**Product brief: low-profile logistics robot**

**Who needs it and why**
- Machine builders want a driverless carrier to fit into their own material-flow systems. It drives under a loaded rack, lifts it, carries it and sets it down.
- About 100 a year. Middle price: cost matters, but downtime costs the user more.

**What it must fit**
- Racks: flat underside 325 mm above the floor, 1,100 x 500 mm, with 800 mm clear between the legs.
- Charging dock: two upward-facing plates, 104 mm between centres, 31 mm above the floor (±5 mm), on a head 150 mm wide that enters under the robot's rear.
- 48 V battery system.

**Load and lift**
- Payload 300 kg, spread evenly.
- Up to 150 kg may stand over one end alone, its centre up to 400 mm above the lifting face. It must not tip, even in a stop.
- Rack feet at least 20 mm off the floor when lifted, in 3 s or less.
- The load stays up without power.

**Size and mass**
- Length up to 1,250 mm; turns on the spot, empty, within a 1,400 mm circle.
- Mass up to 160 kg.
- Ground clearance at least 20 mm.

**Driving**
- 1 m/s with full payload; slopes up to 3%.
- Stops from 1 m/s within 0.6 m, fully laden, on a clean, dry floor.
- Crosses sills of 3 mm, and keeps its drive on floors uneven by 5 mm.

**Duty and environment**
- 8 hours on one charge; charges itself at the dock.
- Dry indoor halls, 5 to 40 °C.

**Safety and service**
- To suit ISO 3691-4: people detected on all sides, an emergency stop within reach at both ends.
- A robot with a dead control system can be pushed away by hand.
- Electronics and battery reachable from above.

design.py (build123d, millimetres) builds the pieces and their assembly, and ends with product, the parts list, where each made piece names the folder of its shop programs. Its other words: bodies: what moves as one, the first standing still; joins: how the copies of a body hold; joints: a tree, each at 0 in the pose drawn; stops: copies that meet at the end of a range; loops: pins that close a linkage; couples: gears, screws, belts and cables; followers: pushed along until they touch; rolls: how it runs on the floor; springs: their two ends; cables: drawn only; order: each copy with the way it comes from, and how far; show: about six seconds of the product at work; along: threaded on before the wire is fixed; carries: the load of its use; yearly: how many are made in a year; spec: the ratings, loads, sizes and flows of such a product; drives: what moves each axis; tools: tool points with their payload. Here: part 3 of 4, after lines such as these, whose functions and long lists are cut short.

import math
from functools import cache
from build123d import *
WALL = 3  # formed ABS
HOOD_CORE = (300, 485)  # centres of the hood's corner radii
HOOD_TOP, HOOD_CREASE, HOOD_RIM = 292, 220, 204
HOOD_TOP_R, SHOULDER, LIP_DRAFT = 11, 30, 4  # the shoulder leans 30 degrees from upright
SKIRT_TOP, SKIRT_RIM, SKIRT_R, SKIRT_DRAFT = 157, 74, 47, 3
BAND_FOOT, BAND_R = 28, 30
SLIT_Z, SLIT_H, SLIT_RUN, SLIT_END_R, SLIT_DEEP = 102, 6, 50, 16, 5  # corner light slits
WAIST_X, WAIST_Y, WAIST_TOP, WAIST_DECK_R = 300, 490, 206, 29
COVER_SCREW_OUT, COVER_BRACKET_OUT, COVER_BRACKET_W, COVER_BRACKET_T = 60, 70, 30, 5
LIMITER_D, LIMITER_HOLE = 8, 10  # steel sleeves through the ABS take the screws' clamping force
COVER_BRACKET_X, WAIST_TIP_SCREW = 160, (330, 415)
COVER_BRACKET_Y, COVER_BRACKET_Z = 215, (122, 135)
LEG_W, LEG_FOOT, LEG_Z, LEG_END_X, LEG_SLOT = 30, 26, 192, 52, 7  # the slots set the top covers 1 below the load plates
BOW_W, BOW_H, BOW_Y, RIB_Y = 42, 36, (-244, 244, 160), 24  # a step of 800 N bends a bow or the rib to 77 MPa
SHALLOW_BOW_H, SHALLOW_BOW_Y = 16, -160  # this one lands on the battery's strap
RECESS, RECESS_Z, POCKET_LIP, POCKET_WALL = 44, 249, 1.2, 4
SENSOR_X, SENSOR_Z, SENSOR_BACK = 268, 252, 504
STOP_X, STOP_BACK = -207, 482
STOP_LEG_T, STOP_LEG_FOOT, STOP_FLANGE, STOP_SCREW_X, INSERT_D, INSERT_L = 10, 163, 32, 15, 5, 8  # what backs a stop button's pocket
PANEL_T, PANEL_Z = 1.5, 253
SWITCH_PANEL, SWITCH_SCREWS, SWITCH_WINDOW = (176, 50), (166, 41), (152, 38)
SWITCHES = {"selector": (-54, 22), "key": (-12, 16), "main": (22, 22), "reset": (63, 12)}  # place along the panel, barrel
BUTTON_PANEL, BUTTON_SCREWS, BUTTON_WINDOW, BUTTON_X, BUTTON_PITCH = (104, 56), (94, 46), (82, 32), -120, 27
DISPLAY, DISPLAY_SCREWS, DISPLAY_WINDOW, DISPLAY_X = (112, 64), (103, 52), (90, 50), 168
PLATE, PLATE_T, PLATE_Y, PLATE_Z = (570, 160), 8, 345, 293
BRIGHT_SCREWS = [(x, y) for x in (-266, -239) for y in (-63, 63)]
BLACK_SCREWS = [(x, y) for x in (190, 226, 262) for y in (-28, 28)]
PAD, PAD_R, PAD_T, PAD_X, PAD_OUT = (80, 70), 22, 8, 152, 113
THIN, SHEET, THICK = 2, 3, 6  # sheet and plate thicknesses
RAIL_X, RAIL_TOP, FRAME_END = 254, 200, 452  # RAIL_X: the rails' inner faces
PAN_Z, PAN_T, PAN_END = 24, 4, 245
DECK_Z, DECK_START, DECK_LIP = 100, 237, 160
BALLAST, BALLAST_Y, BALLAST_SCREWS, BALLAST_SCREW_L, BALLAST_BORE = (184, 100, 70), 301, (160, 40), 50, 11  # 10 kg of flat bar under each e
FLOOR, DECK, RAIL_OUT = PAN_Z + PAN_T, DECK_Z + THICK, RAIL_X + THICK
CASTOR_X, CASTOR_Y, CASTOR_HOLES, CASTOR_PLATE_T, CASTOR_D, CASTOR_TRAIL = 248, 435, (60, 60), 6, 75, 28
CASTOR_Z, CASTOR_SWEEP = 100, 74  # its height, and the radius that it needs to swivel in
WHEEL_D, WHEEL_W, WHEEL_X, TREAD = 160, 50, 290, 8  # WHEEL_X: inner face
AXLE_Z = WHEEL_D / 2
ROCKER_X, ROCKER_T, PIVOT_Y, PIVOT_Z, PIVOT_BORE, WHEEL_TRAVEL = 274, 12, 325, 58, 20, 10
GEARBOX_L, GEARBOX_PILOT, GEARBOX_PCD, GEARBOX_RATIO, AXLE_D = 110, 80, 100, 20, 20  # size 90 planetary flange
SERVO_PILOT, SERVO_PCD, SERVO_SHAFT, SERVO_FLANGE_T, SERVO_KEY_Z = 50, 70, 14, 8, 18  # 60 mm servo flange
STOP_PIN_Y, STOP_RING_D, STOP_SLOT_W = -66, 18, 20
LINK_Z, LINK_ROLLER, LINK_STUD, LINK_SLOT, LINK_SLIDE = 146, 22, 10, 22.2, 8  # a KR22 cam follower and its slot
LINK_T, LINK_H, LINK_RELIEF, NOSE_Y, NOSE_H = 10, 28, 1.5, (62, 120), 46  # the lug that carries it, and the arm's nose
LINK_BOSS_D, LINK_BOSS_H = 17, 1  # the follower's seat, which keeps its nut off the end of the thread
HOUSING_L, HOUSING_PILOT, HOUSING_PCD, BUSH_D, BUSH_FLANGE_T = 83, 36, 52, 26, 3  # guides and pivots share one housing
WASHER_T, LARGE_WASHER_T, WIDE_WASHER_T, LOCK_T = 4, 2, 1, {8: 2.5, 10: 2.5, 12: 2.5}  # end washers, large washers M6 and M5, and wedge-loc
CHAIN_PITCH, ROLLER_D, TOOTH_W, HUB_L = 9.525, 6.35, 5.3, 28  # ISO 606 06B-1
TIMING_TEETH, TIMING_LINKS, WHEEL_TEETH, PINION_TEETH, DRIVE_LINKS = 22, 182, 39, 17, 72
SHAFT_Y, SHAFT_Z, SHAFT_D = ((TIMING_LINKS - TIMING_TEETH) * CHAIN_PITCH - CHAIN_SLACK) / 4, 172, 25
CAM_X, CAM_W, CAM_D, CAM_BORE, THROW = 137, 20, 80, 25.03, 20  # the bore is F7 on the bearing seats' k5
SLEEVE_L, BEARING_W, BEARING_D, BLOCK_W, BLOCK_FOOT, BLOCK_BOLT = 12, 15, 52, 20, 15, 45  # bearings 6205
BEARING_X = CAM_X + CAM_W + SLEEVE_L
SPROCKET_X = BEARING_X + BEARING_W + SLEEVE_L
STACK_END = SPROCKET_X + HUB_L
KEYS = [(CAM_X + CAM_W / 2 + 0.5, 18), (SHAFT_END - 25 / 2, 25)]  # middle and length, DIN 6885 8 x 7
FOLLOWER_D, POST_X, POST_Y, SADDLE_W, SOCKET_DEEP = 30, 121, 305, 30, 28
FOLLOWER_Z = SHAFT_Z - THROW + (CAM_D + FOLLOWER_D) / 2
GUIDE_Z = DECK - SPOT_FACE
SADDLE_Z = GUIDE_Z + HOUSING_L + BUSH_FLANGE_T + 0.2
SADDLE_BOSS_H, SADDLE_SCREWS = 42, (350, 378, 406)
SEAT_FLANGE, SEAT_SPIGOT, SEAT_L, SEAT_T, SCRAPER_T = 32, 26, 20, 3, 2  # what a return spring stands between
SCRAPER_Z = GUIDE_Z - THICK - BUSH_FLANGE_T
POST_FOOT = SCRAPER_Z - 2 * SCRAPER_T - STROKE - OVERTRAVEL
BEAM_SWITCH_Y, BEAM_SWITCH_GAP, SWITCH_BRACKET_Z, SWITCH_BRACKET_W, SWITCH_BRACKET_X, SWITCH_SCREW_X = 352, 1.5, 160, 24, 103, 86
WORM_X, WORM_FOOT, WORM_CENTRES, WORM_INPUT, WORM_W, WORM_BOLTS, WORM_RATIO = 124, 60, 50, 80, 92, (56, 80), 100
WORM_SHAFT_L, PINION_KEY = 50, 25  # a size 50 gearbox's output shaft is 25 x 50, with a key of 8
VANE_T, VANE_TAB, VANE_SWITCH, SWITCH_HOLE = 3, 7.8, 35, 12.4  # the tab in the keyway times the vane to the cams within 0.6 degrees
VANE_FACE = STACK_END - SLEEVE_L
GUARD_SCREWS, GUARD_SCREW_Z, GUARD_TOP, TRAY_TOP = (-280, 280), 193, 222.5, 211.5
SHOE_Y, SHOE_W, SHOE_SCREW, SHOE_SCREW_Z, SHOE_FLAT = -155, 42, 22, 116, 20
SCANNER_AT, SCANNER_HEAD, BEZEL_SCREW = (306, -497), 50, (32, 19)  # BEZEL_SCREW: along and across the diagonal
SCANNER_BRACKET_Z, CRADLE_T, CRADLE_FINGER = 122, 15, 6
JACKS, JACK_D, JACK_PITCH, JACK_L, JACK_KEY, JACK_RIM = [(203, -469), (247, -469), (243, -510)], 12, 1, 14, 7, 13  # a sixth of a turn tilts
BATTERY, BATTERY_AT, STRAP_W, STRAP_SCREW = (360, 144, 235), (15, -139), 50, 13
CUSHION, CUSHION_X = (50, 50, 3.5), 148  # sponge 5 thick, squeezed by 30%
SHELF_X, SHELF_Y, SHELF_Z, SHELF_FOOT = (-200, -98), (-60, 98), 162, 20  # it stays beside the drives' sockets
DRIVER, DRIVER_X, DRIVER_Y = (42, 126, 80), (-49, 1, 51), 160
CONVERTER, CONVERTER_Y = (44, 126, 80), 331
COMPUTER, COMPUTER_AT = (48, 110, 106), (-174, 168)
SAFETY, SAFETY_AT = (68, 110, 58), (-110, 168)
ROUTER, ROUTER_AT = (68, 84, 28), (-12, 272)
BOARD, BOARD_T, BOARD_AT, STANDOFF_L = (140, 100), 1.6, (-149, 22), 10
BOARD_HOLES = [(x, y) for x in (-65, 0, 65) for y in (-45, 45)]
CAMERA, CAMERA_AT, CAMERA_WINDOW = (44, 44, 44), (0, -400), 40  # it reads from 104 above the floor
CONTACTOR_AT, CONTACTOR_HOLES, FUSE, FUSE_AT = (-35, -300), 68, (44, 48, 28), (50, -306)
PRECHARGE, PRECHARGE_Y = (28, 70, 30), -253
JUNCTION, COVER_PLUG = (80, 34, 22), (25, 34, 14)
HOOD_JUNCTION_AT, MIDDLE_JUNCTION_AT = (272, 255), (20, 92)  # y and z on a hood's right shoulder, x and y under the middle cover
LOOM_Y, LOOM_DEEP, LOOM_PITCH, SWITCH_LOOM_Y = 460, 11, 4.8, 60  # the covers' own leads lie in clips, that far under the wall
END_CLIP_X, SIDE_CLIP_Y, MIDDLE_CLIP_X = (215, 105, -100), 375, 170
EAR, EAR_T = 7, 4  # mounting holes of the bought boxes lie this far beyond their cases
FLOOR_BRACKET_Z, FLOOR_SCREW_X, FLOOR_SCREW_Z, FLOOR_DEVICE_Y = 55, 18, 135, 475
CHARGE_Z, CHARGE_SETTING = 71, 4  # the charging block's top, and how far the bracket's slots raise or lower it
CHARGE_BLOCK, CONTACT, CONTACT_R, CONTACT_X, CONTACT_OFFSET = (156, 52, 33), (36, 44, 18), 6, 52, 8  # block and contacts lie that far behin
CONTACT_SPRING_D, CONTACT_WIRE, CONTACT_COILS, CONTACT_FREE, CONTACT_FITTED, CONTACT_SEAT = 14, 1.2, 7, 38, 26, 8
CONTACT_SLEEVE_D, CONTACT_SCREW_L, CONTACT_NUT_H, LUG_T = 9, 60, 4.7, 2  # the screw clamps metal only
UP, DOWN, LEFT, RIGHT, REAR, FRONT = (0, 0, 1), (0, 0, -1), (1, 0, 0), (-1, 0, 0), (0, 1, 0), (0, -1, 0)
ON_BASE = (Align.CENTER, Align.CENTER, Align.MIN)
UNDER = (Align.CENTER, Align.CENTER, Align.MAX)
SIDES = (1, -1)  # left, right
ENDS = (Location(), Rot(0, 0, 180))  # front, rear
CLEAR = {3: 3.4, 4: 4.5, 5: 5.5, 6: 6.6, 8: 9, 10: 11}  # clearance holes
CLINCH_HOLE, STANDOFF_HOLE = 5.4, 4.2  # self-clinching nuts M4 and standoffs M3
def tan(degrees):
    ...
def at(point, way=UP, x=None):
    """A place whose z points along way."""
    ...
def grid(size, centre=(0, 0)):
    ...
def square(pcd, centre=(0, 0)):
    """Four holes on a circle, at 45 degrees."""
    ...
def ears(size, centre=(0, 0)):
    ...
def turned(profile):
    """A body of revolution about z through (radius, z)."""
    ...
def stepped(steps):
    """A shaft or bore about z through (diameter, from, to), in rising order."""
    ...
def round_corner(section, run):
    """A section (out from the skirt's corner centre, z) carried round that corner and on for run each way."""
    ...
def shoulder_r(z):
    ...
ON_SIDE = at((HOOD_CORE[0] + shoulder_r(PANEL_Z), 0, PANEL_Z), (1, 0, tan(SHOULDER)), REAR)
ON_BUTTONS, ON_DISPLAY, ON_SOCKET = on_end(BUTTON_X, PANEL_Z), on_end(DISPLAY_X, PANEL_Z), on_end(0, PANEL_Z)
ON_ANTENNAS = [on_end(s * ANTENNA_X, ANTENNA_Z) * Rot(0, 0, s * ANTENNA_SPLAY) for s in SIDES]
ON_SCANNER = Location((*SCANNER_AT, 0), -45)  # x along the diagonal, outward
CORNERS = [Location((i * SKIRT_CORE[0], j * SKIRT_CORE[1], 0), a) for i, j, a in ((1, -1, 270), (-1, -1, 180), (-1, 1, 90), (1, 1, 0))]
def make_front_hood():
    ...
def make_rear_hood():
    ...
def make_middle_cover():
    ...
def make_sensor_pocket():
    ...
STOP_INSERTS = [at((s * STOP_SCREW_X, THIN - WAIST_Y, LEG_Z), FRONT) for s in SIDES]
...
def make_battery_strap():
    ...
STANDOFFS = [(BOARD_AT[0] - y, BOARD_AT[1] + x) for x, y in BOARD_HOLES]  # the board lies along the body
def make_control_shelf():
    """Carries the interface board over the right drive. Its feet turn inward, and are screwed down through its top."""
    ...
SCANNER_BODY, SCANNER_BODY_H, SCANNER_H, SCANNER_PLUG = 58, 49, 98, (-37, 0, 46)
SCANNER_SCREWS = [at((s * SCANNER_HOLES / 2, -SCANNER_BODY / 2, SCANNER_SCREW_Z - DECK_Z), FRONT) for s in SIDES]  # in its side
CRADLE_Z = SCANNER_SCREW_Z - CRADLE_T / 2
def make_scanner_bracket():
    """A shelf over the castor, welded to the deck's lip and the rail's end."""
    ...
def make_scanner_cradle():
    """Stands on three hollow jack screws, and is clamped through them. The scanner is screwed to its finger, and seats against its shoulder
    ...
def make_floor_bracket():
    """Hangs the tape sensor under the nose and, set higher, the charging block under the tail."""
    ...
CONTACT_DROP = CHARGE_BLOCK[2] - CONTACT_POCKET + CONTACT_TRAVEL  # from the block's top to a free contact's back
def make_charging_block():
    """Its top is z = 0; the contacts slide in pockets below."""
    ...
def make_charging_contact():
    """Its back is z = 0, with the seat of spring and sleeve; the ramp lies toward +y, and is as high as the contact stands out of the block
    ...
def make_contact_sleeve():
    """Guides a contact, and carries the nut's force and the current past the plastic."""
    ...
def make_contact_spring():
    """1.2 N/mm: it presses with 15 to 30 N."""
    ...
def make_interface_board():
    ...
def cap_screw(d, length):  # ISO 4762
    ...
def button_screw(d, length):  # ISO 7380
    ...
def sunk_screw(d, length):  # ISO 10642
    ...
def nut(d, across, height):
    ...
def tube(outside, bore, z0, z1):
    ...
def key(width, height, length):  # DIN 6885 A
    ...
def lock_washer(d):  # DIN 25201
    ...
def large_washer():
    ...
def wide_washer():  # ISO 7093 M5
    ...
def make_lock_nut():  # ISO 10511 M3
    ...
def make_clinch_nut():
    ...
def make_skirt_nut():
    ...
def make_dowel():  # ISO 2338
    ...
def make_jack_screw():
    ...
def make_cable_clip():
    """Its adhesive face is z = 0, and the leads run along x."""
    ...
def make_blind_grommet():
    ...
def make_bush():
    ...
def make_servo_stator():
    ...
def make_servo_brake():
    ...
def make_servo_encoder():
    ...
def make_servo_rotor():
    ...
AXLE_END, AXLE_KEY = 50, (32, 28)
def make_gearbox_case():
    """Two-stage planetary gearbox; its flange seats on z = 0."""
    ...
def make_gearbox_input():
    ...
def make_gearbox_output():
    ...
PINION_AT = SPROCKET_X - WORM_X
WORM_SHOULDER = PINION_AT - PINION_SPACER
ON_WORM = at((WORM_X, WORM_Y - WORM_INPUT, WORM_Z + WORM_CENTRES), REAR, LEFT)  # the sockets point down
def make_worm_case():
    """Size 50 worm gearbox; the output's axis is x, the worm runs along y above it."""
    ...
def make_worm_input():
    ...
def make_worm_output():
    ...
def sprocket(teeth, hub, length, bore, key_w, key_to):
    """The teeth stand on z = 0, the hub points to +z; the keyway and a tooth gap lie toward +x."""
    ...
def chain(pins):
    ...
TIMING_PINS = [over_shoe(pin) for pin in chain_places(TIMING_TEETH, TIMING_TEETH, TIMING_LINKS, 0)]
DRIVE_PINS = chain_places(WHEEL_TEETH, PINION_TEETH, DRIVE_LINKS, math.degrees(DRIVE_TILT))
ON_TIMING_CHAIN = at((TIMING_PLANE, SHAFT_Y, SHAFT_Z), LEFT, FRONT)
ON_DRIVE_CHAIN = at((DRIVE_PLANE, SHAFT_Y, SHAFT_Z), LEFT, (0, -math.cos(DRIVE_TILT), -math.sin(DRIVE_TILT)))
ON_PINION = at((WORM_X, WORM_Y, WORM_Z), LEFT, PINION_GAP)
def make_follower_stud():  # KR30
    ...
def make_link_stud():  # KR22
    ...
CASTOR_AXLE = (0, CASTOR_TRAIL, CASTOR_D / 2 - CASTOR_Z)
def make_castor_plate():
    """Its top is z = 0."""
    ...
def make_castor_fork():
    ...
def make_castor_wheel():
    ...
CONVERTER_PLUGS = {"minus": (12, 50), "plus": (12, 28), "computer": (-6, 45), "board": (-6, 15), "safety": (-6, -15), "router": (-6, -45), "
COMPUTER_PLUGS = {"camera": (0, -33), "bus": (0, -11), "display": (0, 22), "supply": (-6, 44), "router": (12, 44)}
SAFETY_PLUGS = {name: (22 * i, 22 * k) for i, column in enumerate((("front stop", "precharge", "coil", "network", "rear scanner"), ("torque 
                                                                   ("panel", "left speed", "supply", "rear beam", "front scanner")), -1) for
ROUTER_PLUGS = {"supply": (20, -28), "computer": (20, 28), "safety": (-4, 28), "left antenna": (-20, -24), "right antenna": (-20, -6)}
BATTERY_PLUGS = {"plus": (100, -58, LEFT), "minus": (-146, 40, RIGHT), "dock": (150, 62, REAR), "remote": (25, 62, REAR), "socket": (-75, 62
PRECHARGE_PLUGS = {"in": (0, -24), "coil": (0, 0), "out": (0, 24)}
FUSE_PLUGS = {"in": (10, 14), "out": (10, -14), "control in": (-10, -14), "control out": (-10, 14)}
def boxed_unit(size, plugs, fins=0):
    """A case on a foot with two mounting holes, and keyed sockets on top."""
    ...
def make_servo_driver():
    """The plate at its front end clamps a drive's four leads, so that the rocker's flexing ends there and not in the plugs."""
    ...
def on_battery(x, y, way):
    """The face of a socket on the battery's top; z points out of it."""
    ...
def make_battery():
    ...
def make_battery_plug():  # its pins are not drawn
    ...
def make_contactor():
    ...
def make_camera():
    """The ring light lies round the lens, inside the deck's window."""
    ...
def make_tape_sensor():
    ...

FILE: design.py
def make_scanner():
    r = SCANNER_HEAD / 2
    with BuildPart() as scanner:
        with BuildSketch():
            RectangleRounded(SCANNER_BODY, SCANNER_BODY, 10)
        extrude(amount=SCANNER_BODY_H)
        add(turned([(0, SCANNER_BODY_H), (r, SCANNER_BODY_H), (r, 62), (r - 0.6, 62), (r - 3, 91), (r - 1, 91), (r - 1, SCANNER_H, 2), (0, SCANNER_H)]))
        with Locations(SCANNER_PLUG):
            Box(18, 16, 22, align=UNDER)
        with Locations(*SCANNER_SCREWS):
            Cylinder(4 / 2, 10, align=UNDER, mode=Mode.SUBTRACT)  # M4
    return scanner.part


SENSOR_DEEP, VANE_SWITCH_L, VANE_GAP = 30, 55, 2


def make_optical_sensor():
    """An M18 barrel; its bezel seats on z = 0."""
    return turned([(0, -SENSOR_DEEP), (9, -SENSOR_DEEP), (9, 0), (14, 0), (14, 12, 3), (7, 12), (6, 9), (0, 9)])


def make_sensor_lens():
    return turned([(0, 9), (5.9, 9), (5.9, 13, 3.5), (0, 13)])


STOP_RING_T, STOP_DEEP, STOP_TRAVEL = 0.6, 47, 5


def make_stop_body():
    return turned([(0, -13), (11, -13), (11, 0), (14.75, 0), (14.75, 11, 1.2), (9.15, 11), (9.15, 5), (0, 5)])


def make_stop_head():
    return turned([(0, 10.2), (9, 10.2), (9, 20), (15, 20, 1.5), (15, 39, 9), (0, 39)])


def make_stop_contacts():
    with BuildPart() as contacts:
        with Locations((0, 0, -13)):
            Box(29.5, 29.5, 6, align=UNDER)
            with GridLocations(10, 0, 2, 1):
                Box(9.7, 38, STOP_DEEP - 13, align=UNDER)
    return contacts.part


SWITCH_DEEP = 34


def panel_device(barrel, collar, rise, knob=None):
    """A threaded barrel for a panel hole; its collar seats on z = 0. knob: length, width and height of a grip."""
    with BuildPart() as device:
        add(turned([(0, -SWITCH_DEEP), (barrel / 2, -SWITCH_DEEP), (barrel / 2, 0), (collar / 2, 0), (collar / 2, rise, 1), (0.36 * collar, rise), (0.36 * collar, rise + 1.5, 0.8), (0, rise + 1.5)]))
        if knob:
            with BuildSketch(Plane.XY.offset(rise)):
                SlotOverall(*knob[:2], rotation=90)
            extrude(amount=knob[2])
    return device.part


def make_selector():
    with BuildPart() as selector:
        add(panel_device(SWITCHES["selector"][1], 24, 6, (22, 7, 6)))
        with BuildSketch():
            RectangleRounded(42, 25, 3)
        extrude(amount=4)
    return selector.part


DISPLAY_DEEP = 26


def make_display():
    with BuildPart() as display:
        with BuildSketch():
            RectangleRounded(*DISPLAY, 4)
            with Locations(*grid(DISPLAY_SCREWS)):
                Circle(CLEAR[3] / 2, mode=Mode.SUBTRACT)
        extrude(amount=SHEET)
        with BuildSketch():
            RectangleRounded(DISPLAY_WINDOW[0] - 1, DISPLAY_WINDOW[1] - 1, 5)
        extrude(amount=-DISPLAY_DEEP)
        with Locations((0, 0, SHEET)):
            Box(88, 50, 1, mode=Mode.SUBTRACT)  # screen
    return display.part


ANTENNA_DEEP = 14


def make_antenna():
    """An SMA bulkhead with a swivel whip, which stands up the slope."""
    with BuildPart() as antenna:
        add(stepped([(6.35, -ANTENNA_DEEP, 0), (11, 0, 13)]))
        with Locations((0, 0, 13)):
            Sphere(6)
        with Locations(Pos(0, 0, 13) * Rot(-70, 0, 0)):
            add(turned([(0, 0), (4.8, 0), (4.8, 22), (4, 24), (3, 72, 2), (0, 72)]))
    return antenna.part


def make_light_strip():
    return round_corner(Pos(STRIP_BACK + STRIP_T / 2, SLIT_Z) * Face.make_rect(STRIP_T, STRIP_W), STRIP_RUN)


PLUG_Z = -COVER_PLUG[2] / 2 - 1


def make_junction_box():
    """It hangs under z = 0; the socket for the cover's plug is in its +x end."""
    with BuildPart() as box:
        with BuildSketch():
            RectangleRounded(*JUNCTION[:2], 2)
        extrude(amount=-JUNCTION[2])
        with Locations(at((JUNCTION[0] / 2, 0, PLUG_Z), RIGHT, REAR)):
            Box(COVER_PLUG[1] - 8, COVER_PLUG[2] - 6, 8, align=ON_BASE, mode=Mode.SUBTRACT)
    return box.part


def make_cover_plug():
    with BuildPart() as plug:
        with BuildSketch(Plane(at((JUNCTION[0] / 2, 0, PLUG_Z), LEFT, REAR))):
            RectangleRounded(*COVER_PLUG[1:], 2)
        extrude(amount=COVER_PLUG[0])
        with Locations(at((JUNCTION[0] / 2, 0, PLUG_Z), RIGHT, REAR)):
            Box(COVER_PLUG[1] - 8, COVER_PLUG[2] - 6, 8, align=ON_BASE)
    return plug.part


# ================================================================ places
def both_ends(places):
    return [end * place for end in ENDS for place in places]


def on_each(places, *within):
    return [place * inner for place in places for inner in within]


def upright(points, z, way=UP):
    return [at((x, y, z), way) for x, y in points]


def flipped(z, x=0, y=0):
    return at((x, y, z), DOWN, LEFT)


def on_shafts(out):
    """Along each end of each camshaft, front left first: z outward, x toward the lobes."""
    return [at((s * out, y, SHAFT_Z), (s, 0, 0), DOWN) for y in (-SHAFT_Y, SHAFT_Y) for s in SIDES]


def on_key(radius, z):
    return at((radius, 0, z), LEFT, UP)


ROCKERS = [at((s * (ROCKER_X + ROCKER_T / 2) + ROCKER_T / 2, 0, 0), RIGHT, FRONT) for s in SIDES]
ARMS = [at((s * (ROCKER_X + ROCKER_T / 2) - ROCKER_T / 2, 0, 0), LEFT, REAR) for s in SIDES]
LUGS = [at((s * ROCKER_X, 0, LINK_Z), (-s, 0, 0), REAR) for s in SIDES]
LINKS = on_each(LUGS, flipped(LINK_RELIEF - LINK_BOSS_H))
AXLES = [at((s * ROCKER_X, 0, AXLE_Z), (s, 0, 0), (0, s, 0)) for s in SIDES]
SERVOS = [*on_each(AXLES, Pos(0, 0, -GEARBOX_L)), ON_WORM]
WHEELS = on_each(AXLES, Pos(0, 0, WHEEL_X - ROCKER_X))
PINS = [at((s * ROCKER_X, y, PIVOT_Z), (s, 0, 0), REAR) for y in (-PIVOT_Y, PIVOT_Y) for s in SIDES]
STOP_PINS = [at((s * RAIL_OUT, STOP_PIN_Y, AXLE_Z), (s, 0, 0)) for s in SIDES]
GUIDES = both_ends([Pos(s * POST_X, -POST_Y, 0) for s in SIDES])
HOUSINGS = on_each(GUIDES, Pos(0, 0, GUIDE_Z)) + on_each(PINS, flipped(RAIL_X - ROCKER_X))
HOUSING_SCREWS = on_each(GUIDES, *upright(square(HOUSING_PCD), DECK_Z, DOWN)) + on_each(HOUSINGS[4:], *upright(square(HOUSING_PCD), -THICK, DOWN))
SPRING_SEATS = on_each(GUIDES, flipped(POST_FOOT))
BEAM_SWITCHES = both_ends([flipped(SADDLE_Z - BEAM_SWITCH_GAP, POST_X, -BEAM_SWITCH_Y)])
ON_CASTORS = upright(CASTORS, CASTOR_Z)
BLOCKS = [at((s * BEARING_X, y, SHAFT_Z), (s, 0, 0), (0, s, 0)) for y in (-SHAFT_Y, SHAFT_Y) for s in SIDES]
FOLLOWERS = both_ends([at((s * (POST_X + SADDLE_W / 2), -SHAFT_Y, FOLLOWER_Z), (s, 0, 0)) for s in SIDES])
PLATES = both_ends([Pos(0, -PLATE_Y, PLATE_Z)])
BALLASTS = both_ends([Pos(0, -BALLAST_Y, DECK_Z)])
VANE_SWITCHES = [at((VANE_FACE + VANE_GAP, -SHAFT_Y + s * VANE_SWITCH, SHAFT_Z), LEFT) for s in SIDES]
GUARD_HOLES = both_ends([at((-RAIL_OUT, y, GUARD_SCREW_Z), RIGHT) for y in GUARD_SCREWS])
ON_SHOE = at((-RAIL_X, SHOE_Y, SHOE_SCREW_Z), LEFT, REAR)
ON_TRAY = Pos(*BATTERY_AT, FLOOR)
BATTERY_SOCKETS = {name: ON_TRAY * Pos(0, 0, THIN) * on_battery(*plug) for name, plug in BATTERY_PLUGS.items()}
ON_BOARD = Location((*BOARD_AT, SHELF_Z - THIN + STANDOFF_L), 90)
ON_ROUTER = Location((*ROUTER_AT, DECK), 90)
ON_DRIVERS = [Pos(x, DRIVER_Y, FLOOR) for x in DRIVER_X]  # right wheel, left wheel, lift
ON_CONVERTER = Location((0, CONVERTER_Y, DECK), 90)
ON_CAMERA = Location((*CAMERA_AT, DECK), 90)
ON_PRECHARGE = Location((0, PRECHARGE_Y, DECK), 90)
JUNCTIONS = [at((-HOOD_CORE[0] - shoulder_r(HOOD_JUNCTION_AT[1]), s * HOOD_JUNCTION_AT[0], HOOD_JUNCTION_AT[1]), (-1, 0, tan(SHOULDER)), (0, -s, 0)) * Pos(0, 0, -WALL) for s in (-1, 1)]
JUNCTIONS += [Pos(*MIDDLE_JUNCTION_AT, HOOD_TOP - WALL)]

CLIPS = [place for box, s in zip(JUNCTIONS, (-1, 1)) for place in (*[Pos(x, s * LOOM_Y, HOOD_TOP - WALL) for x in END_CLIP_X], box * Pos(HOOD_JUNCTION_AT[0] - SIDE_CLIP_Y, 0))]
CLIPS += [Pos(MIDDLE_CLIP_X, SWITCH_LOOM_Y, HOOD_TOP - WALL)]
SCANNERS = both_ends([ON_SCANNER * Pos(0, 0, DECK_Z)])
ON_JACKS = both_ends(upright(JACKS, 0))
FLOOR_BRACKETS = [ENDS[0], ENDS[1] * Pos(0, 0, CHARGE_Z - FLOOR_BRACKET_Z)]
FLOOR_BRACKET_HOLES = both_ends([at((s * FLOOR_SCREW_X, -FRAME_END - SHEET, FLOOR_SCREW_Z), FRONT) for s in SIDES])
FLOOR_DEVICES = on_each(FLOOR_BRACKETS, Pos(0, -FLOOR_DEVICE_Y, FLOOR_BRACKET_Z))
CONTACTS = [FLOOR_DEVICES[1] * flipped(-CONTACT_DROP, -s * CONTACT_X) for s in SIDES]
CONTACT_STUDS = on_each(CONTACTS, flipped(-CONTACT_DROP - WIDE_WASHER_T))
COVER_BRACKETS = both_ends([p for s in SIDES for p in (at((s * COVER_BRACKET_X, -FRAME_END, 0), UP, FRONT), at((s * RAIL_OUT, -COVER_BRACKET_Y, 0), UP, (s, 0, 0)))])
LEGS = both_ends([at((s * LEG_END_X, THIN - WAIST_Y, 0), UP, FRONT) for s in SIDES])
BOWS = [Pos(0, y, 0) for y in (*BOW_Y, SHALLOW_BOW_Y)]
LEG_HOLES = on_each(LEGS + on_each(BOWS, *[at((s * (WAIST_X - THIN), 0, 0), UP, (s, 0, 0)) for s in SIDES]), at((THIN, 0, LEG_Z), LEFT))
SADDLES = [both_ends([at((s * POST_X, -POST_Y, SADDLE_Z), RIGHT, FRONT)]) for s in SIDES]
END_WASHERS = [*on_each(PINS, Pos(0, 0, ROCKER_T), flipped(-PIN_END)), *on_each(WHEELS, Pos(0, 0, HUB_FLOOR)), *on_shafts(STACK_END), ON_PINION * Pos(0, 0, PINION_AT + HUB_L)]
SHOE_HOLES = [ON_SHOE * Pos(s * SHOE_SCREW, 0, SHOE_W) for s in SIDES]
SENSORS = both_ends([at((s * SENSOR_X, -SENSOR_BACK, SENSOR_Z), FRONT) for s in SIDES])
STOP_POCKETS = [Pos(STOP_X, 0, 0), Location((STOP_X, 0, 0), 180)]
STOPS = [at((STOP_X, s * (STOP_BACK + STOP_RING_T), RECESS_Z), (0, s, 0), LEFT) for s in (-1, 1)]
ON_SWITCH = {name: ON_SIDE * Pos(x, 0, PANEL_T) for name, (x, _) in SWITCHES.items()}
BUTTONS = [ON_BUTTONS * Pos(k * BUTTON_PITCH, 0, PANEL_T) for k in (-1, 0, 1)]
PANEL_SCREWS = [place * Pos(*p) for place, size in ((ON_SIDE, SWITCH_SCREWS), (ON_BUTTONS, BUTTON_SCREWS)) for p in grid(size)]
DISPLAY_HOLES = [ON_DISPLAY * Pos(*p) for p in grid(DISPLAY_SCREWS)]
BEZEL_HOLES = on_each(both_ends(BEZEL_SCREWS), Pos(0, 0, SKIRT_TOP))
PANEL_NUT_H = 3.5


def panel_nut(d):
    return nut(d, d + 4, PANEL_NUT_H)


def copies(part, places):
    return [place * part for place in places]


if __name__ == "__main__":
    assembly = Compound(children=[
        Location() * make_floor_pan(),  # Floor pan-1
        *copies(make_side_rail(), [Pos(s * (RAIL_X + THICK / 2), 0, 0) for s in SIDES]),  # Side rail
        *copies(make_end_deck(), ENDS),  # End deck
        Location() * make_stool(),  # Stool-1
        *copies(make_ballast(), BALLASTS),  # Ballast
        *copies(cap_screw(6, BALLAST_SCREW_L), on_each(BALLASTS, *upright(grid(BALLAST_SCREWS), THICK - BALLAST_SCREW_L, DOWN))),  # Ballast screw
        *copies(make_bush_housing(), HOUSINGS),  # Bush housing
        *copies(make_bush(), on_each(HOUSINGS, Pos(0, 0, HOUSING_L), flipped(-THICK))),  # Bush
        *copies(cap_screw(6, 16), HOUSING_SCREWS),  # Housing screw
        *copies(make_castor_plate(), ON_CASTORS),  # Castor plate
        *copies(make_castor_fork(), ON_CASTORS),  # Castor fork
        *copies(make_castor_wheel(), on_each(ON_CASTORS, at(CASTOR_AXLE, LEFT), at(CASTOR_AXLE, RIGHT))),  # Castor wheel
        *copies(cap_screw(6, 12), on_each(ON_CASTORS, *upright(grid(CASTOR_HOLES), -CASTOR_PLATE_T, DOWN))),  # Castor screw

        *copies(make_rocker(), ROCKERS),  # Rocker
        *copies(make_balance_arm(), ARMS),  # Balance arm
        *copies(make_castor_shelf(), [at((x, y, CASTOR_Z), UP, (x, 0, 0)) for x, y in CASTORS]),  # Castor shelf
        *copies(make_link_lug(), LUGS),  # Link lug
        *copies(make_link_stud(), LINKS),  # Link stud
        *copies(tube(LINK_ROLLER, 12.06, 0.7, 12.5), LINKS),  # Link roller
        *copies(lock_washer(LINK_STUD), on_each(LUGS, Pos(0, 0, LINK_T))),  # Link lock washer
        *copies(nut(LINK_STUD, 16, 5), on_each(LUGS, Pos(0, 0, LINK_T + LOCK_T[LINK_STUD]))),  # Link nut
        *copies(make_pivot_pin(), PINS),  # Pivot pin
        *copies(make_end_washer(), END_WASHERS),  # End washer
        *copies(lock_washer(8), on_each(END_WASHERS + SPRING_SEATS, Pos(0, 0, WASHER_T))),  # Lock washer
        *copies(cap_screw(8, 20), on_each(END_WASHERS + SPRING_SEATS, Pos(0, 0, WASHER_T + LOCK_T[8]))),  # End screw
        *copies(make_gearbox_case(), AXLES),  # Gearbox case
        *copies(make_gearbox_input(), SERVOS[:2]),  # Gearbox input
        *copies(make_gearbox_output(), AXLES),  # Gearbox output
        *copies(cap_screw(6, 20), on_each(AXLES, *upright(square(GEARBOX_PCD), -10, DOWN))),  # Gearbox screw
        *copies(make_servo_stator(), SERVOS),  # Servo stator
        *copies(make_servo_rotor(), SERVOS),  # Servo rotor
        *copies(key(5, 5, 20), on_each(SERVOS, on_key(SERVO_SHAFT / 2 - 3, SERVO_KEY_Z))),  # Small key
        *copies(make_servo_brake(), SERVOS),  # Servo brake
        *copies(make_servo_encoder(), SERVOS),  # Servo encoder
        *copies(cap_screw(5, 20), on_each(SERVOS, *upright(square(SERVO_PCD), -SERVO_FLANGE_T, DOWN))),  # Servo screw
        *copies(key(HUB_KEY_W, 6, AXLE_KEY[1]), on_each(AXLES, on_key(AXLE_D / 2 - 3.5, AXLE_KEY[0]))),  # Wheel key
        *copies(make_wheel_hub(), WHEELS),  # Wheel hub
        *copies(make_tyre(), WHEELS),  # Tyre
        *copies(make_stop_pin(), STOP_PINS),  # Stop pin
        *copies(make_stop_ring(), on_each(STOP_PINS, Pos(0, 0, STOP_COLLAR))),  # Stop ring
        *copies(cap_screw(8, 16), on_each(STOP_PINS, flipped(-THICK))),  # Stop pin screw

        *copies(make_camshaft(), on_shafts(0)[::2]),  # Camshaft
        *copies(key(KEY_W, 7, KEYS[0][1]), on_each(on_shafts(KEYS[0][0]), on_key(SHAFT_D / 2 - KEY_DEEP, 0))),  # Cam key
        *copies(make_cam(), on_shafts(CAM_X)),  # Cam
        *copies(make_sleeve(), on_shafts(CAM_X + CAM_W) + on_shafts(BEARING_X + BEARING_W) + on_shafts(VANE_FACE)[:1]),  # Sleeve
        *copies(tube(33.6, SHAFT_D, 0, BEARING_W), BLOCKS),  # Bearing inner ring
        *copies(tube(BEARING_D, 33.7, 0, BEARING_W), BLOCKS),  # Bearing outer ring
        *copies(make_dowel(), both_ends(upright(DOWELS, DECK_Z))),  # Dowel
        *copies(make_bearing_block(), BLOCKS),  # Bearing block
        *copies(cap_screw(5, 20), on_each(BLOCKS, *[at((s * BLOCK_BOLT, DECK + BLOCK_FOOT - SHAFT_Z, BLOCK_W / 2), REAR) for s in SIDES])),  # Block screw
        *copies(key(KEY_W, 7, KEYS[1][1]), on_each(on_shafts(KEYS[1][0])[1:], on_key(SHAFT_D / 2 - KEY_DEEP, 0))),  # Sprocket key
        *copies(sprocket(TIMING_TEETH, 48, HUB_L, SHAFT_D, KEY_W, KEYWAY_TO), on_each(on_shafts(STACK_END)[1::2], flipped(0))),  # Timing sprocket
        on_shafts(SPROCKET_X)[2] * sprocket(WHEEL_TEETH, 60, HUB_L, SHAFT_D, KEY_W, KEYWAY_TO),  # Drive sprocket-1
        on_shafts(SPROCKET_X)[0] * make_vane_sleeve(),  # Vane sleeve-1
        at((VANE_FACE - VANE_T, -SHAFT_Y, SHAFT_Z), LEFT, REAR) * make_vane(),  # Vane-1
        *copies(stepped([(12, 0, VANE_SWITCH_L)]), VANE_SWITCHES),  # Vane switch
        *copies(nut(12, 18, 6), on_each(VANE_SWITCHES, flipped(RAIL_X - VANE_FACE - VANE_GAP), Pos(0, 0, RAIL_OUT - VANE_FACE - VANE_GAP))),  # Vane switch nut
        Pos(WORM_X, WORM_Y, WORM_Z) * make_worm_case(),  # Worm case-1
        ON_WORM * make_worm_input(),  # Worm-1
        ON_PINION * make_worm_output(),  # Worm wheel-1
        *copies(tube(16, 8.4, 0, 1.6), upright(WORM_SCREWS, DECK_Z, DOWN)),  # Slot washer
        *copies(cap_screw(8, 20), upright(WORM_SCREWS, DECK_Z - 1.6, DOWN)),  # Worm case screw
        *copies(make_blind_grommet(), upright(WORM_SCREWS, PAN_Z)),  # Blind grommet
        ON_PINION * Pos(0, 0, WORM_SHOULDER) * make_pinion_spacer(),  # Pinion spacer-1
        ON_PINION * on_key(SHAFT_D / 2 - KEY_DEEP, PINION_AT + HUB_L / 2) * key(KEY_W, 7, PINION_KEY),  # Pinion key-1
        ON_PINION * Pos(0, 0, PINION_AT) * sprocket(PINION_TEETH, 40, HUB_L, SHAFT_D, KEY_W, KEYWAY_TO),  # Pinion-1
        *copies(large_washer(), SHOE_HOLES),  # Large washer
        ON_DRIVE_CHAIN * chain(DRIVE_PINS),  # Drive chain-1
        ON_TIMING_CHAIN * chain(TIMING_PINS),  # Timing chain-1
        ON_SHOE * make_chain_shoe(),  # Chain shoe-1
        *copies(cap_screw(6, 50), on_each(SHOE_HOLES, Pos(0, 0, LARGE_WASHER_T))),  # Shoe screw
        Location() * make_chain_guard(),  # Chain guard-1
        Location() * make_cable_tray(),  # Cable tray-1
        *copies(cap_screw(4, 10), GUARD_HOLES),  # Guard screw

        *copies(make_saddle(), SADDLES[0]),  # Saddle
        *copies(make_mirrored_saddle(), SADDLES[1]),  # Mirrored saddle
        *copies(make_guide_post(), on_each(GUIDES, Pos(0, 0, POST_FOOT))),  # Guide post
        *copies(cap_screw(8, 30), on_each(GUIDES, Pos(0, 0, SADDLE_Z + SADDLE_BOSS_H))),  # Post screw
        *copies(make_scraper_ring(), on_each(GUIDES, flipped(SCRAPER_Z))),  # Scraper ring
        *copies(make_return_spring(), on_each(GUIDES, Pos(0, 0, POST_FOOT - SEAT_L))),  # Return spring
        *copies(make_spring_seat(), SPRING_SEATS),  # Spring seat
        *copies(make_switch_bracket(), ENDS),  # Switch bracket
        *copies(cap_screw(4, 8), both_ends(upright(SWITCH_BRACKET_SCREWS, DECK + SHEET))),  # Switch bracket screw
        *copies(stepped([(12, 0, VANE_SWITCH_L)]), BEAM_SWITCHES),  # Beam switch
        *copies(nut(12, 18, 6), both_ends([Pos(POST_X, -BEAM_SWITCH_Y, SWITCH_BRACKET_Z + SHEET), flipped(SWITCH_BRACKET_Z, POST_X, -BEAM_SWITCH_Y)])),  # Beam switch nut
        *copies(make_follower_stud(), FOLLOWERS),  # Follower stud
        *copies(tube(FOLLOWER_D, 14.06, 1.1, 14.9), FOLLOWERS),  # Follower roller
        *copies(lock_washer(FOLLOWER_STUD), on_each(FOLLOWERS, flipped(-FOLLOWER_WEB))),  # Follower lock washer
        *copies(nut(FOLLOWER_STUD, 18, 6), on_each(FOLLOWERS, flipped(-FOLLOWER_WEB - LOCK_T[FOLLOWER_STUD]))),  # Follower nut
        *copies(make_lift_beam(), PLATES),  # Lift beam
        *copies(button_screw(6, 16), on_each(PLATES, *upright(SADDLE_HOLES, 0))),  # Saddle screw
        *copies(make_load_plate(), PLATES),  # Load plate
        *copies(make_pad(), on_each(PLATES, *[Pos(s * PAD_X, -PAD_OUT, PLATE_T) for s in SIDES])),  # Pad
        *copies(sunk_screw(4, 12), on_each(PLATES, *upright(BRIGHT_SCREWS, PLATE_T))),  # Bright plate screw
        *copies(sunk_screw(4, 12), on_each(PLATES, *upright(BLACK_SCREWS, PLATE_T))),  # Black plate screw

        *copies(make_servo_driver(), ON_DRIVERS),  # Servo driver
        ON_CONVERTER * boxed_unit(CONVERTER, CONVERTER_PLUGS, 6),  # Converter-1
        ON_CAMERA * make_camera(),  # Floor camera-1
        Pos(*FUSE_AT, DECK) * boxed_unit(FUSE, FUSE_PLUGS),  # Fuse holder-1
        Pos(*CONTACTOR_AT, DECK) * make_contactor(),  # Contactor-1
        *copies(cap_screw(5, 10), upright(CONTACTOR_SCREWS, DECK + 5)),  # Contactor screw
        ON_PRECHARGE * boxed_unit(PRECHARGE, PRECHARGE_PLUGS),  # Precharge unit-1
        Location() * make_control_shelf(),  # Control shelf-1
        *copies(make_clinch_nut(), on_each(GUARD_HOLES, flipped(-THICK - THIN)) + on_each(LEG_HOLES, flipped(-2 * THIN))),  # Clinch nut
        *copies(tube(STANDOFF_HOLE, 3, 0, STANDOFF_L), upright(STANDOFFS, SHELF_Z - THIN)),  # Standoff
        *copies(button_screw(4, 6), upright(SHELF_SCREWS, FLOOR + THIN)),  # Shelf screw
        Pos(*COMPUTER_AT, FLOOR) * boxed_unit(COMPUTER, COMPUTER_PLUGS, 8),  # Computer-1
        Pos(*SAFETY_AT, FLOOR) * boxed_unit(SAFETY, SAFETY_PLUGS),  # Safety controller-1
        ON_ROUTER * boxed_unit(ROUTER, ROUTER_PLUGS),  # Router-1
        *copies(cap_screw(4, 8), upright(FLOOR_UNIT_SCREWS, FLOOR + EAR_T)),  # Floor unit screw
        *copies(cap_screw(4, 8), upright(CAMERA_SCREWS + ears(FUSE, FUSE_AT) + CONVERTER_SCREWS + PRECHARGE_SCREWS + ROUTER_SCREWS, DECK + EAR_T)),  # Unit screw
        ON_BOARD * make_interface_board(),  # Interface board-1
        *copies(button_screw(3, 6), on_each([ON_BOARD], *upright(BOARD_HOLES, BOARD_T))),  # Board screw
        ON_TRAY * make_battery_tray(),  # Battery tray-1
        ON_TRAY * Pos(0, 0, THIN) * make_battery(),  # Battery-1
        *copies(make_battery_plug(), [BATTERY_SOCKETS["plus"], BATTERY_SOCKETS["minus"]]),  # Battery plug
        ON_TRAY * Pos(0, 0, THIN) * make_battery_strap(),  # Battery strap-1
        *copies(Box(*CUSHION, align=ON_BASE), [ON_TRAY * Pos(s * CUSHION_X, 0, THIN + BATTERY[2]) for s in SIDES]),  # Battery cushion
        *copies(cap_screw(4, 8), on_each([ON_TRAY], *upright(STRAP_SCREWS, 2 * THIN))),  # Strap screw
        *copies(make_scanner_bracket(), ENDS),  # Scanner bracket
        *copies(make_scanner_cradle(), ENDS),  # Scanner cradle
        *copies(make_jack_screw(), on_each(ON_JACKS, Pos(0, 0, SCANNER_BRACKET_Z + THICK))),  # Jack screw
        *copies(large_washer(), on_each(ON_JACKS, Pos(0, 0, CRADLE_Z + CRADLE_T))),  # Cradle washer
        *copies(button_screw(6, 25), on_each(ON_JACKS, Pos(0, 0, CRADLE_Z + CRADLE_T + LARGE_WASHER_T))),  # Cradle screw
        *copies(make_scanner(), SCANNERS),  # Scanner
        *copies(button_screw(4, 14), on_each(on_each(SCANNERS, *SCANNER_SCREWS), Pos(0, 0, CRADLE_FINGER))),  # Scanner screw
        *copies(make_floor_bracket(), FLOOR_BRACKETS),  # Floor bracket
        FLOOR_DEVICES[0] * make_tape_sensor(),  # Tape sensor-1
        FLOOR_DEVICES[1] * make_charging_block(),  # Charging block-1
        *copies(make_charging_contact(), CONTACTS),  # Charging contact
        *copies(sunk_screw(5, CONTACT_SCREW_L), on_each(CONTACTS, Pos(0, 0, CONTACT[2]))),  # Contact screw
        *copies(make_contact_sleeve(), on_each(CONTACTS, flipped(CONTACT_SEAT))),  # Contact sleeve
        *copies(make_contact_spring(), on_each(CONTACTS, flipped(CONTACT_SEAT))),  # Contact spring
        *copies(wide_washer(), on_each(CONTACTS, flipped(-CONTACT_DROP))),  # Contact washer
        *copies(nut(5, 8, CONTACT_NUT_H), CONTACT_STUDS + on_each(CONTACT_STUDS, Pos(0, 0, CONTACT_NUT_H + LUG_T))),  # Contact nut
        *copies(tube(10, 5.3, 0, LUG_T), on_each(CONTACT_STUDS, Pos(0, 0, CONTACT_NUT_H))),  # Cable lug
        *copies(cap_screw(4, 16), on_each(FLOOR_DEVICES, *[Pos(s * FLOOR_SCREW_X, 0, SHEET) for s in SIDES])),  # Floor device screw
        *copies(tube(10, 5.3, 0, WIDE_WASHER_T), FLOOR_BRACKET_HOLES),  # Floor bracket washer
        *copies(button_screw(5, 10), on_each(FLOOR_BRACKET_HOLES, Pos(0, 0, WIDE_WASHER_T))),  # Floor bracket screw

        *copies(make_cover_bracket(), COVER_BRACKETS),  # Cover bracket
        *copies(button_screw(5, 10), on_each(COVER_BRACKETS, *[at((COVER_BRACKET_T, 0, z), LEFT) for z in COVER_BRACKET_Z])),  # Cover bracket screw
        ENDS[0] * make_bottom_band(),  # Bottom band-1
        ENDS[1] * make_rear_band(),  # Rear band-1
        *copies(tube(LIMITER_D, 5.3, 0, WALL), both_ends(upright(COVER_SCREWS, BAND_FOOT)) + both_ends(upright(COVER_SCREWS, SKIRT_TOP, DOWN))),  # Cover sleeve
        *copies(wide_washer(), both_ends(upright(COVER_SCREWS, BAND_FOOT, DOWN))),  # Band washer
        *copies(button_screw(5, 10), both_ends(upright(COVER_SCREWS, BAND_FOOT - WIDE_WASHER_T, DOWN))),  # Band screw
        *copies(make_skirt(), ENDS),  # Skirt
        *copies(make_skirt_nut(), both_ends(upright(SKIRT_NUTS, SKIRT_TOP - WALL, DOWN))),  # Skirt nut

        *copies(make_light_guide(), CORNERS),  # Light guide
        *copies(make_light_carrier(), CORNERS),  # Light carrier
        *copies(make_light_strip(), CORNERS),  # Light strip
        *copies(make_scanner_bezel(), both_ends([ON_SCANNER * Pos(0, 0, SKIRT_TOP)])),  # Scanner bezel
        *copies(make_waist_side(), ENDS),  # Waist side
        *copies(make_waist_end(), ENDS),  # Waist end
        *copies(button_screw(5, 10), both_ends(upright(COVER_SCREWS + SKIRT_NUTS, SKIRT_TOP + THIN))),  # Waist screw
        Location() * make_front_hood(),  # Front hood-1
        Location() * make_rear_hood(),  # Rear hood-1
        Location() * make_middle_cover(),  # Middle cover-1
        *copies(make_hood_leg(), LEGS),  # Hood leg
        *copies(make_hood_bow(), BOWS[:3]),  # Hood bow
        BOWS[3] * make_shallow_bow(),  # Shallow bow-1
        Pos(0, RIB_Y, 0) * make_cover_rib(),  # Cover rib-1
        *copies(make_bonding_tape(), BOWS + [Pos(0, RIB_Y, 0)]),  # Bonding tape
        *copies(button_screw(4, 6), LEG_HOLES),  # Leg screw
        *copies(make_junction_box(), JUNCTIONS),  # Junction box
        *copies(make_cover_plug(), JUNCTIONS),  # Cover plug
        *copies(make_cable_clip(), CLIPS),  # Cable clip
        *copies(make_sensor_pocket(), both_ends([Pos(s * SENSOR_X, 0, 0) for s in SIDES])),  # Sensor pocket
        *copies(make_optical_sensor(), SENSORS),  # Optical sensor
        *copies(make_sensor_lens(), SENSORS),  # Sensor lens
        *copies(panel_nut(18), on_each(SENSORS, flipped(-THIN))),  # Sensor nut
        *copies(make_stop_pocket(), STOP_POCKETS),  # Stop pocket
        *copies(tube(INSERT_D, 4, -INSERT_L, 0), on_each(STOP_POCKETS, *STOP_INSERTS)),  # Pocket insert
        *copies(button_screw(4, 10), on_each(on_each(STOP_POCKETS, *STOP_INSERTS), Pos(0, 0, THIN))),  # Pocket screw
        *copies(tube(40, 22.3, -STOP_RING_T, 0), STOPS),  # Stop button ring
        *copies(make_stop_body(), STOPS),  # Stop button body
        *copies(make_stop_head(), STOPS),  # Stop button head
        *copies(make_stop_contacts(), STOPS),  # Stop button contacts
        *copies(panel_nut(22), [*on_each(STOPS, flipped(-STOP_RING_T - POCKET_WALL)), *on_each([ON_SWITCH["selector"], ON_SWITCH["main"]], flipped(-PANEL_T)), ON_SOCKET * flipped(-WALL)]),  # Panel nut M22
        ON_SIDE * make_switch_panel(),  # Switch panel-1
        ON_SWITCH["selector"] * make_selector(),  # Mode selector-1
        ON_SWITCH["key"] * panel_device(SWITCHES["key"][1], 22, 6, (16, 3, 8)),  # Key switch-1
        ON_SWITCH["main"] * panel_device(SWITCHES["main"][1], 32, 7, (28, 11, 11)),  # Main switch-1
        ON_SWITCH["reset"] * panel_device(SWITCHES["reset"][1], 15, 7),  # Reset button-1
        ON_SWITCH["reset"] * flipped(-PANEL_T) * panel_nut(12),  # Panel nut M12-1
        ON_BUTTONS * make_button_panel(),  # Button panel-1
        *copies(panel_device(16, 19, 3), BUTTONS),  # Push button
        *copies(panel_nut(16), on_each([ON_SWITCH["key"], *BUTTONS], flipped(-PANEL_T))),  # Panel nut M16
        ON_DISPLAY * make_display(),  # Display-1
        ON_SOCKET * panel_device(22, 32, 7),  # Charging socket-1
        *copies(make_antenna(), ON_ANTENNAS),  # Antenna
        *copies(panel_nut(6.35), on_each(ON_ANTENNAS, flipped(-WALL))),  # Antenna nut
        *copies(button_screw(3, 10), on_each(PANEL_SCREWS + BEZEL_HOLES, Pos(0, 0, PANEL_T))),  # Panel screw
        *copies(button_screw(3, 12), on_each(DISPLAY_HOLES, Pos(0, 0, SHEET))),  # Display screw
        *copies(make_lock_nut(), on_each(PANEL_SCREWS + BEZEL_HOLES + DISPLAY_HOLES, flipped(-WALL))),  # Small nut
    ])


# ================================================================ product
ORANGE, BLACK, FRAME_PAINT, ZINC, STEEL, ALUMINIUM = "#e8650f paint", "#1b1c1f paint", "dark grey paint", "zinc steel", "bright steel", "aluminium"
S235, S355, AL_SHEET, AL_BAR, FREE_STEEL = "mild steel S235", "structural steel S355", "aluminium 5052-H32", "aluminium 6061-T6", "free-cutting steel 11SMnPb30"

MADE = {
    "Floor pan": (S235, FRAME_PAINT), "Side rail": (S235, FRAME_PAINT), "End deck": (S235, FRAME_PAINT), "Stool": (S235, FRAME_PAINT), "Ballast": (S235, FRAME_PAINT),
    "Bush housing": (AL_BAR, ALUMINIUM), "Rocker": (S355, "blackened steel"), "Pivot pin": ("alloy steel 42CrMo4", STEEL), "End washer": (FREE_STEEL, "blackened steel"),
    "Wheel hub": (AL_BAR, BLACK), "Tyre": ("TPU", "black rubber"), "Stop pin": (FREE_STEEL, ZINC), "Stop ring": ("rubber NBR", "black rubber"),
    "Balance arm": (S355, "blackened steel"), "Link lug": (S355, "blackened steel"), "Castor shelf": (S355, "blackened steel"),
    "Spring seat": (FREE_STEEL, ZINC), "Return spring": ("spring steel", "blue paint"), "Scraper ring": ("acetal (POM)", "white plastic"), "Switch bracket": (S235, ZINC),
    "Camshaft": ("steel C45", STEEL), "Cam": ("alloy steel 42CrMo4", STEEL), "Sleeve": (FREE_STEEL, "blackened steel"), "Vane sleeve": (FREE_STEEL, "blackened steel"), "Pinion spacer": (FREE_STEEL, "blackened steel"),
    "Vane": (S235, ZINC), "Bearing block": (AL_BAR, ALUMINIUM), "Chain shoe": ("acetal (POM)", "white plastic"), "Chain guard": (AL_SHEET, "yellow paint"), "Cable tray": (AL_SHEET, ALUMINIUM),
    "Saddle": (AL_BAR, ALUMINIUM), "Mirrored saddle": (AL_BAR, ALUMINIUM), "Guide post": ("hardened shaft steel", "chrome"), "Lift beam": (S235, BLACK), "Load plate": (AL_BAR, "#2a2c31 paint"), "Pad": ("rubber NBR", "black rubber"),
    "Control shelf": (AL_SHEET, ALUMINIUM), "Interface board": ("FR4", "green plastic"), "Battery tray": (AL_SHEET, ALUMINIUM), "Battery strap": (S235, ZINC),
    "Scanner bracket": (S235, FRAME_PAINT), "Floor bracket": (S235, ZINC), "Charging block": ("acetal (POM)", "black plastic"), "Charging contact": ("copper", "copper"),
    "Contact sleeve": ("brass C360", "brass"), "Contact spring": ("stainless steel 304", "stainless steel"), "Light carrier": ("PA12", "white plastic"),
    "Cover bracket": (S235, BLACK), "Bottom band": ("ABS", ORANGE), "Skirt": ("ABS", ORANGE), "Light guide": ("resin", "#2a1712 plastic"), "Scanner bezel": (AL_SHEET, BLACK),
    "Waist side": (AL_SHEET, ORANGE), "Waist end": (AL_SHEET, ORANGE), "Front hood": ("ABS", ORANGE), "Rear hood": ("ABS", ORANGE), "Middle cover": ("ABS", ORANGE),
    "Hood leg": (AL_SHEET, ALUMINIUM), "Hood bow": (AL_SHEET, ALUMINIUM), "Sensor pocket": ("PA12", ORANGE), "Stop pocket": ("PA12", ORANGE), "Switch panel": (AL_SHEET, ALUMINIUM), "Button panel": (AL_SHEET, ALUMINIUM),
    "Rear band": ("ABS", ORANGE), "Shallow bow": (AL_SHEET, ALUMINIUM), "Cover rib": (AL_SHEET, ALUMINIUM), "Scanner cradle": (AL_BAR, ALUMINIUM),
}

# Screws without a lock washer or lock nut go in with medium threadlocker, which has no join of its own
# Those that pass or enter plastic (covers, scanners, floor devices) have a nylon patch instead: threadlocker would craze it
STANDARD = {
    "Housing screw": "ISO4762 M6x16", "Castor screw": "ISO4762 M6x12", "End screw": "ISO4762 M8x20", "Gearbox screw": "ISO4762 M6x20", "Servo screw": "ISO4762 M5x20",
    "Stop pin screw": "ISO4762 M8x16", "Link nut": "ISO4035 M10x1", "Switch bracket screw": "ISO4762 M4x8", "Beam switch nut": "ISO4035 M12x1", "Block screw": "ISO4762 M5x20", "Dowel": "ISO2338 4x14",
    "Bearing inner ring": "BEARING 6205", "Bearing outer ring": "BEARING 6205", "Vane switch nut": "ISO4035 M12x1", "Slot washer": "ISO7089 M8", "Worm case screw": "ISO4762 M8x20",
    "Shoe screw": "ISO4762 M6x50", "Ballast screw": "ISO4762 M6x50", "Guard screw": "ISO4762 M4x10", "Follower nut": "ISO4035 M12x1.5", "Post screw": "ISO4762 M8x30", "Saddle screw": "ISO7380 M6x16",
    "Bright plate screw": "ISO10642 M4x12", "Black plate screw": "ISO10642 M4x12", "Contactor screw": "ISO4762 M5x10", "Clinch nut": "CLINCH M4", "Standoff": "STANDOFF M3x10",
    "Shelf screw": "ISO7380 M4x6", "Floor unit screw": "ISO4762 M4x8", "Unit screw": "ISO4762 M4x8", "Board screw": "ISO7380 M3x6", "Strap screw": "ISO4762 M4x8",
    "Scanner screw": "ISO7380 M4x14", "Cradle screw": "ISO7380 M6x25", "Contact screw": "ISO10642 M5x60", "Contact nut": "ISO4032 M5", "Floor device screw": "ISO4762 M4x16",
    "Floor bracket screw": "ISO7380 M5x10", "Floor bracket washer": "ISO7089 M5", "Cover bracket screw": "ISO7380 M5x10", "Band screw": "ISO7380 M5x10", "Waist screw": "ISO7380 M5x10", "Leg screw": "ISO7380 M4x6",
    "Panel screw": "ISO7380 M3x10", "Display screw": "ISO7380 M3x12", "Small nut": "ISO10511 M3", "Pocket insert": "INSERT M4x8", "Pocket screw": "ISO7380 M4x10",
}
SCREW_FINISH = {"Bright plate screw": "stainless steel", "Black plate screw": "blackened steel", "Waist screw": "blackened steel", "Leg screw": "blackened steel", "Pocket screw": "blackened steel", "Contact screw": "brass", "Contact nut": "brass"}


def thread(d, pitch, start, end, male=False):
    return {"male": male, "d": d, "pitch": pitch, "from": list(start), "to": list(end)}


def unit(name, material, finish, grams, *threads):
    return {"bought": name, "material": material, "finish": finish, "grams": grams, **({"threads": list(threads)} if threads else {})}


def barrel(d, deep=SWITCH_DEEP, pitch=1):
    return thread(d, pitch, (0, 0, -deep), (0, 0, 0), male=True)


def ring_nut(d, pitch=1):
    return unit(f"panel nut M{d} x {pitch}", "brass", "nickel", round(d / 4), thread(d, pitch, (0, 0, 0), (0, 0, PANEL_NUT_H)))


SERVO_NAME = "brushless servo motor 48 V 400 W, 1.27 N m, 3000 rpm, 60 mm flange, with 24 V spring brake and 17-bit encoder with a second, safe sin/cos output"
GEARBOX_NAME = "planetary gearbox size 90, 20:1, 110 N m, sealed output bearings, keyed input bore 14"
WORM_NAME = "worm gearbox size 50, 100:1, self-locking, 55 N m, keyed input bore 14, output shaft 25 x 50"
CASTOR_NAME = "twin-wheel swivel castor 75, polyurethane, ball bearings, 100 high, plate for four M6, 200 kg"
FOLLOWER_NAME = "needle cam follower KR30, stud M12 x 1.5"
LINK_NAME = "needle cam follower KR22, stud M10 x 1"
JUNCTION_NAME = "junction box with a keyed, latching modular plug for power, coaxial and signal contacts"
BATTERY_NAME = ("lithium iron phosphate battery 48 V 40 Ah in a steel case, with protection board, thermistor, remote-switched main contactor, "
                "fused 24 V standby output, two fused, switched charge ports and keyed 60 A plugs")
STOP_NAME = "emergency stop button 22 mm, 30 mm head, twist release, 2 NC"
SENSOR_NAME = "optical distance sensor M18, 24 V 1 W"
BOUGHT = {
    "Bush": unit("flanged sintered bush 20 x 26 x 20, flange 32 x 3", "sintered bronze SINT-A50, oil-soaked", "bronze", 34),
    "Castor plate": unit(CASTOR_NAME, "steel", ZINC, 400), "Castor fork": unit(CASTOR_NAME, "steel", ZINC, 390), "Castor wheel": unit(CASTOR_NAME, "polyurethane", "dark grey plastic", 130),
    "Gearbox case": unit(GEARBOX_NAME, "steel", "grey steel", 1750, *[thread(5, 0.8, (*p, -GEARBOX_L), (*p, 14 - GEARBOX_L)) for p in square(SERVO_PCD)]),
    "Gearbox input": unit(GEARBOX_NAME, "steel", STEEL, 120),
    "Gearbox output": unit(GEARBOX_NAME, "steel", STEEL, 730, thread(8, 1.25, (0, 0, AXLE_END), (0, 0, AXLE_END - 19))),
    "Servo stator": unit(SERVO_NAME, "aluminium", BLACK, 900), "Servo rotor": unit(SERVO_NAME, "steel", STEEL, 430),
    "Servo brake": unit(SERVO_NAME, "steel", "grey steel", 350), "Servo encoder": unit(SERVO_NAME, "PA6", "red plastic", 70),
    "Wheel key": unit("parallel key DIN6885 A 6 x 6 x 28, steel C45", "steel C45", STEEL, 7.5), "Cam key": unit("parallel key DIN6885 A 8 x 7 x 18, steel C45", "steel C45", STEEL, 7),
    "Sprocket key": unit("parallel key DIN6885 A 8 x 7 x 25, steel C45", "steel C45", STEEL, 10), "Small key": unit("parallel key DIN6885 A 5 x 5 x 20, steel C45", "steel C45", STEEL, 3.7),
    "Timing sprocket": unit("sprocket 06B-1, 22 teeth, bore 25, keyway 8", "steel C45", "steel", 350), "Drive sprocket": unit("sprocket 06B-1, 39 teeth, bore 25, keyway 8", "steel C45", "steel", 830),
    "Pinion": unit("sprocket 06B-1, 17 teeth, bore 25, keyway 8", "steel C45", "steel", 190), "Pinion key": unit("parallel key DIN6885 A 8 x 7 x 25, steel C45", "steel C45", STEEL, 10),
    "Cover sleeve": unit("steel compression limiter M5, 8 x 5.3 x 3", "steel", ZINC, 0.7), "Band washer": unit("large washer ISO7093 M5, 15 x 1, zinc steel", "steel", ZINC, 1.2),
    "Contact washer": unit("large washer ISO7093 M5, 15 x 1, brass", "brass", "brass", 1.3), **{name: unit("large washer M6 x 24 x 2", "steel", ZINC, 6.5) for name in ("Large washer", "Cradle washer")},
    **{name: unit(f"wedge lock washer pair M{d}, DIN 25201", "steel", ZINC, grams) for name, d, grams in (("Lock washer", 8, 1.5), ("Link lock washer", 10, 2.3), ("Follower lock washer", 12, 2.9))},
    "Drive chain": unit("roller chain 06B-1, simplex, 72 pitches with connecting link", "steel", "grey steel", 280), "Timing chain": unit("roller chain 06B-1, simplex, 182 pitches with connecting link", "steel", "grey steel", 710),
    "Vane switch": unit("inductive proximity switch M12 x 55, 24 V, 4 mm", "brass", "nickel", 28, thread(12, 1, (0, 0, 0), (0, 0, VANE_SWITCH_L), male=True)),
    "Beam switch": unit("inductive safety switch M12 x 55, 24 V, 4 mm on all metals", "brass", "nickel", 28, thread(12, 1, (0, 0, 0), (0, 0, VANE_SWITCH_L), male=True)),
    "Worm case": unit(WORM_NAME, "aluminium", "#2d5fa8 paint", 2100, *[thread(8, 1.25, (*p, -WORM_FOOT), (*p, 17 - WORM_FOOT)) for p in grid(WORM_BOLTS)],
                      *[thread(5, 0.8, (x, -WORM_INPUT, z), (x, 14 - WORM_INPUT, z)) for x, z in square(SERVO_PCD, (0, WORM_CENTRES))]),
    "Worm": unit(WORM_NAME, "steel", STEEL, 300),
    "Worm wheel": unit(WORM_NAME, "steel", "bronze", 1250, thread(8, 1.25, (0, 0, WORM_SHOULDER + WORM_SHAFT_L), (0, 0, WORM_SHOULDER + WORM_SHAFT_L - 19))),
    "Link stud": unit(LINK_NAME, "bearing steel 100Cr6", "blackened steel", 25, thread(10, 1, (0, 0, -23), (0, 0, -11), male=True)), "Link roller": unit(LINK_NAME, "bearing steel 100Cr6", STEEL, 20),
    "Follower stud": unit(FOLLOWER_NAME, "bearing steel 100Cr6", "blackened steel", 45, thread(12, 1.5, (0, 0, -25), (0, 0, -12), male=True)), "Follower roller": unit(FOLLOWER_NAME, "bearing steel 100Cr6", STEEL, 50),
    "Servo driver": unit("servo driver 48 V, 15 A, 35 A peak, CANopen, safe torque off, separate 24 V logic supply, cable clamp plate", "aluminium", "dark grey paint", 450),
    "Converter": unit("DC-DC converter 48 V to 24 V 240 W, with five fused outputs", "aluminium", ALUMINIUM, 550),
    "Skirt nut": unit("broaching nut M5 with a knurled shank, for plastic sheet", "steel", ZINC, 1.4, thread(5, 0.8, (0, 0, -1.5), (0, 0, 3))),
    "Cable clip": unit("self-adhesive cable clip 25 x 25, for a bundle of 16", "PA6", "black plastic", 3),
    "Blind grommet": unit("blind rubber grommet, groove 18 x 4", "rubber", "black rubber", 2),
    "Floor camera": unit("floor code camera with ring light, for 100 mm, USB 5 V 2 W", "aluminium", BLACK, 140),
    "Fuse holder": unit("two-way covered fuse holder, 80 V, with fuses of 60 A and 10 A", "PA6", "red plastic", 90),
    "Battery cushion": unit("self-adhesive EPDM foam pad 50 x 50 x 5", "foam", "black rubber", 2),
    "Bonding tape": unit("double-sided acrylic foam tape 30 x 0.5, 540 long", "foam", "grey rubber", 7),
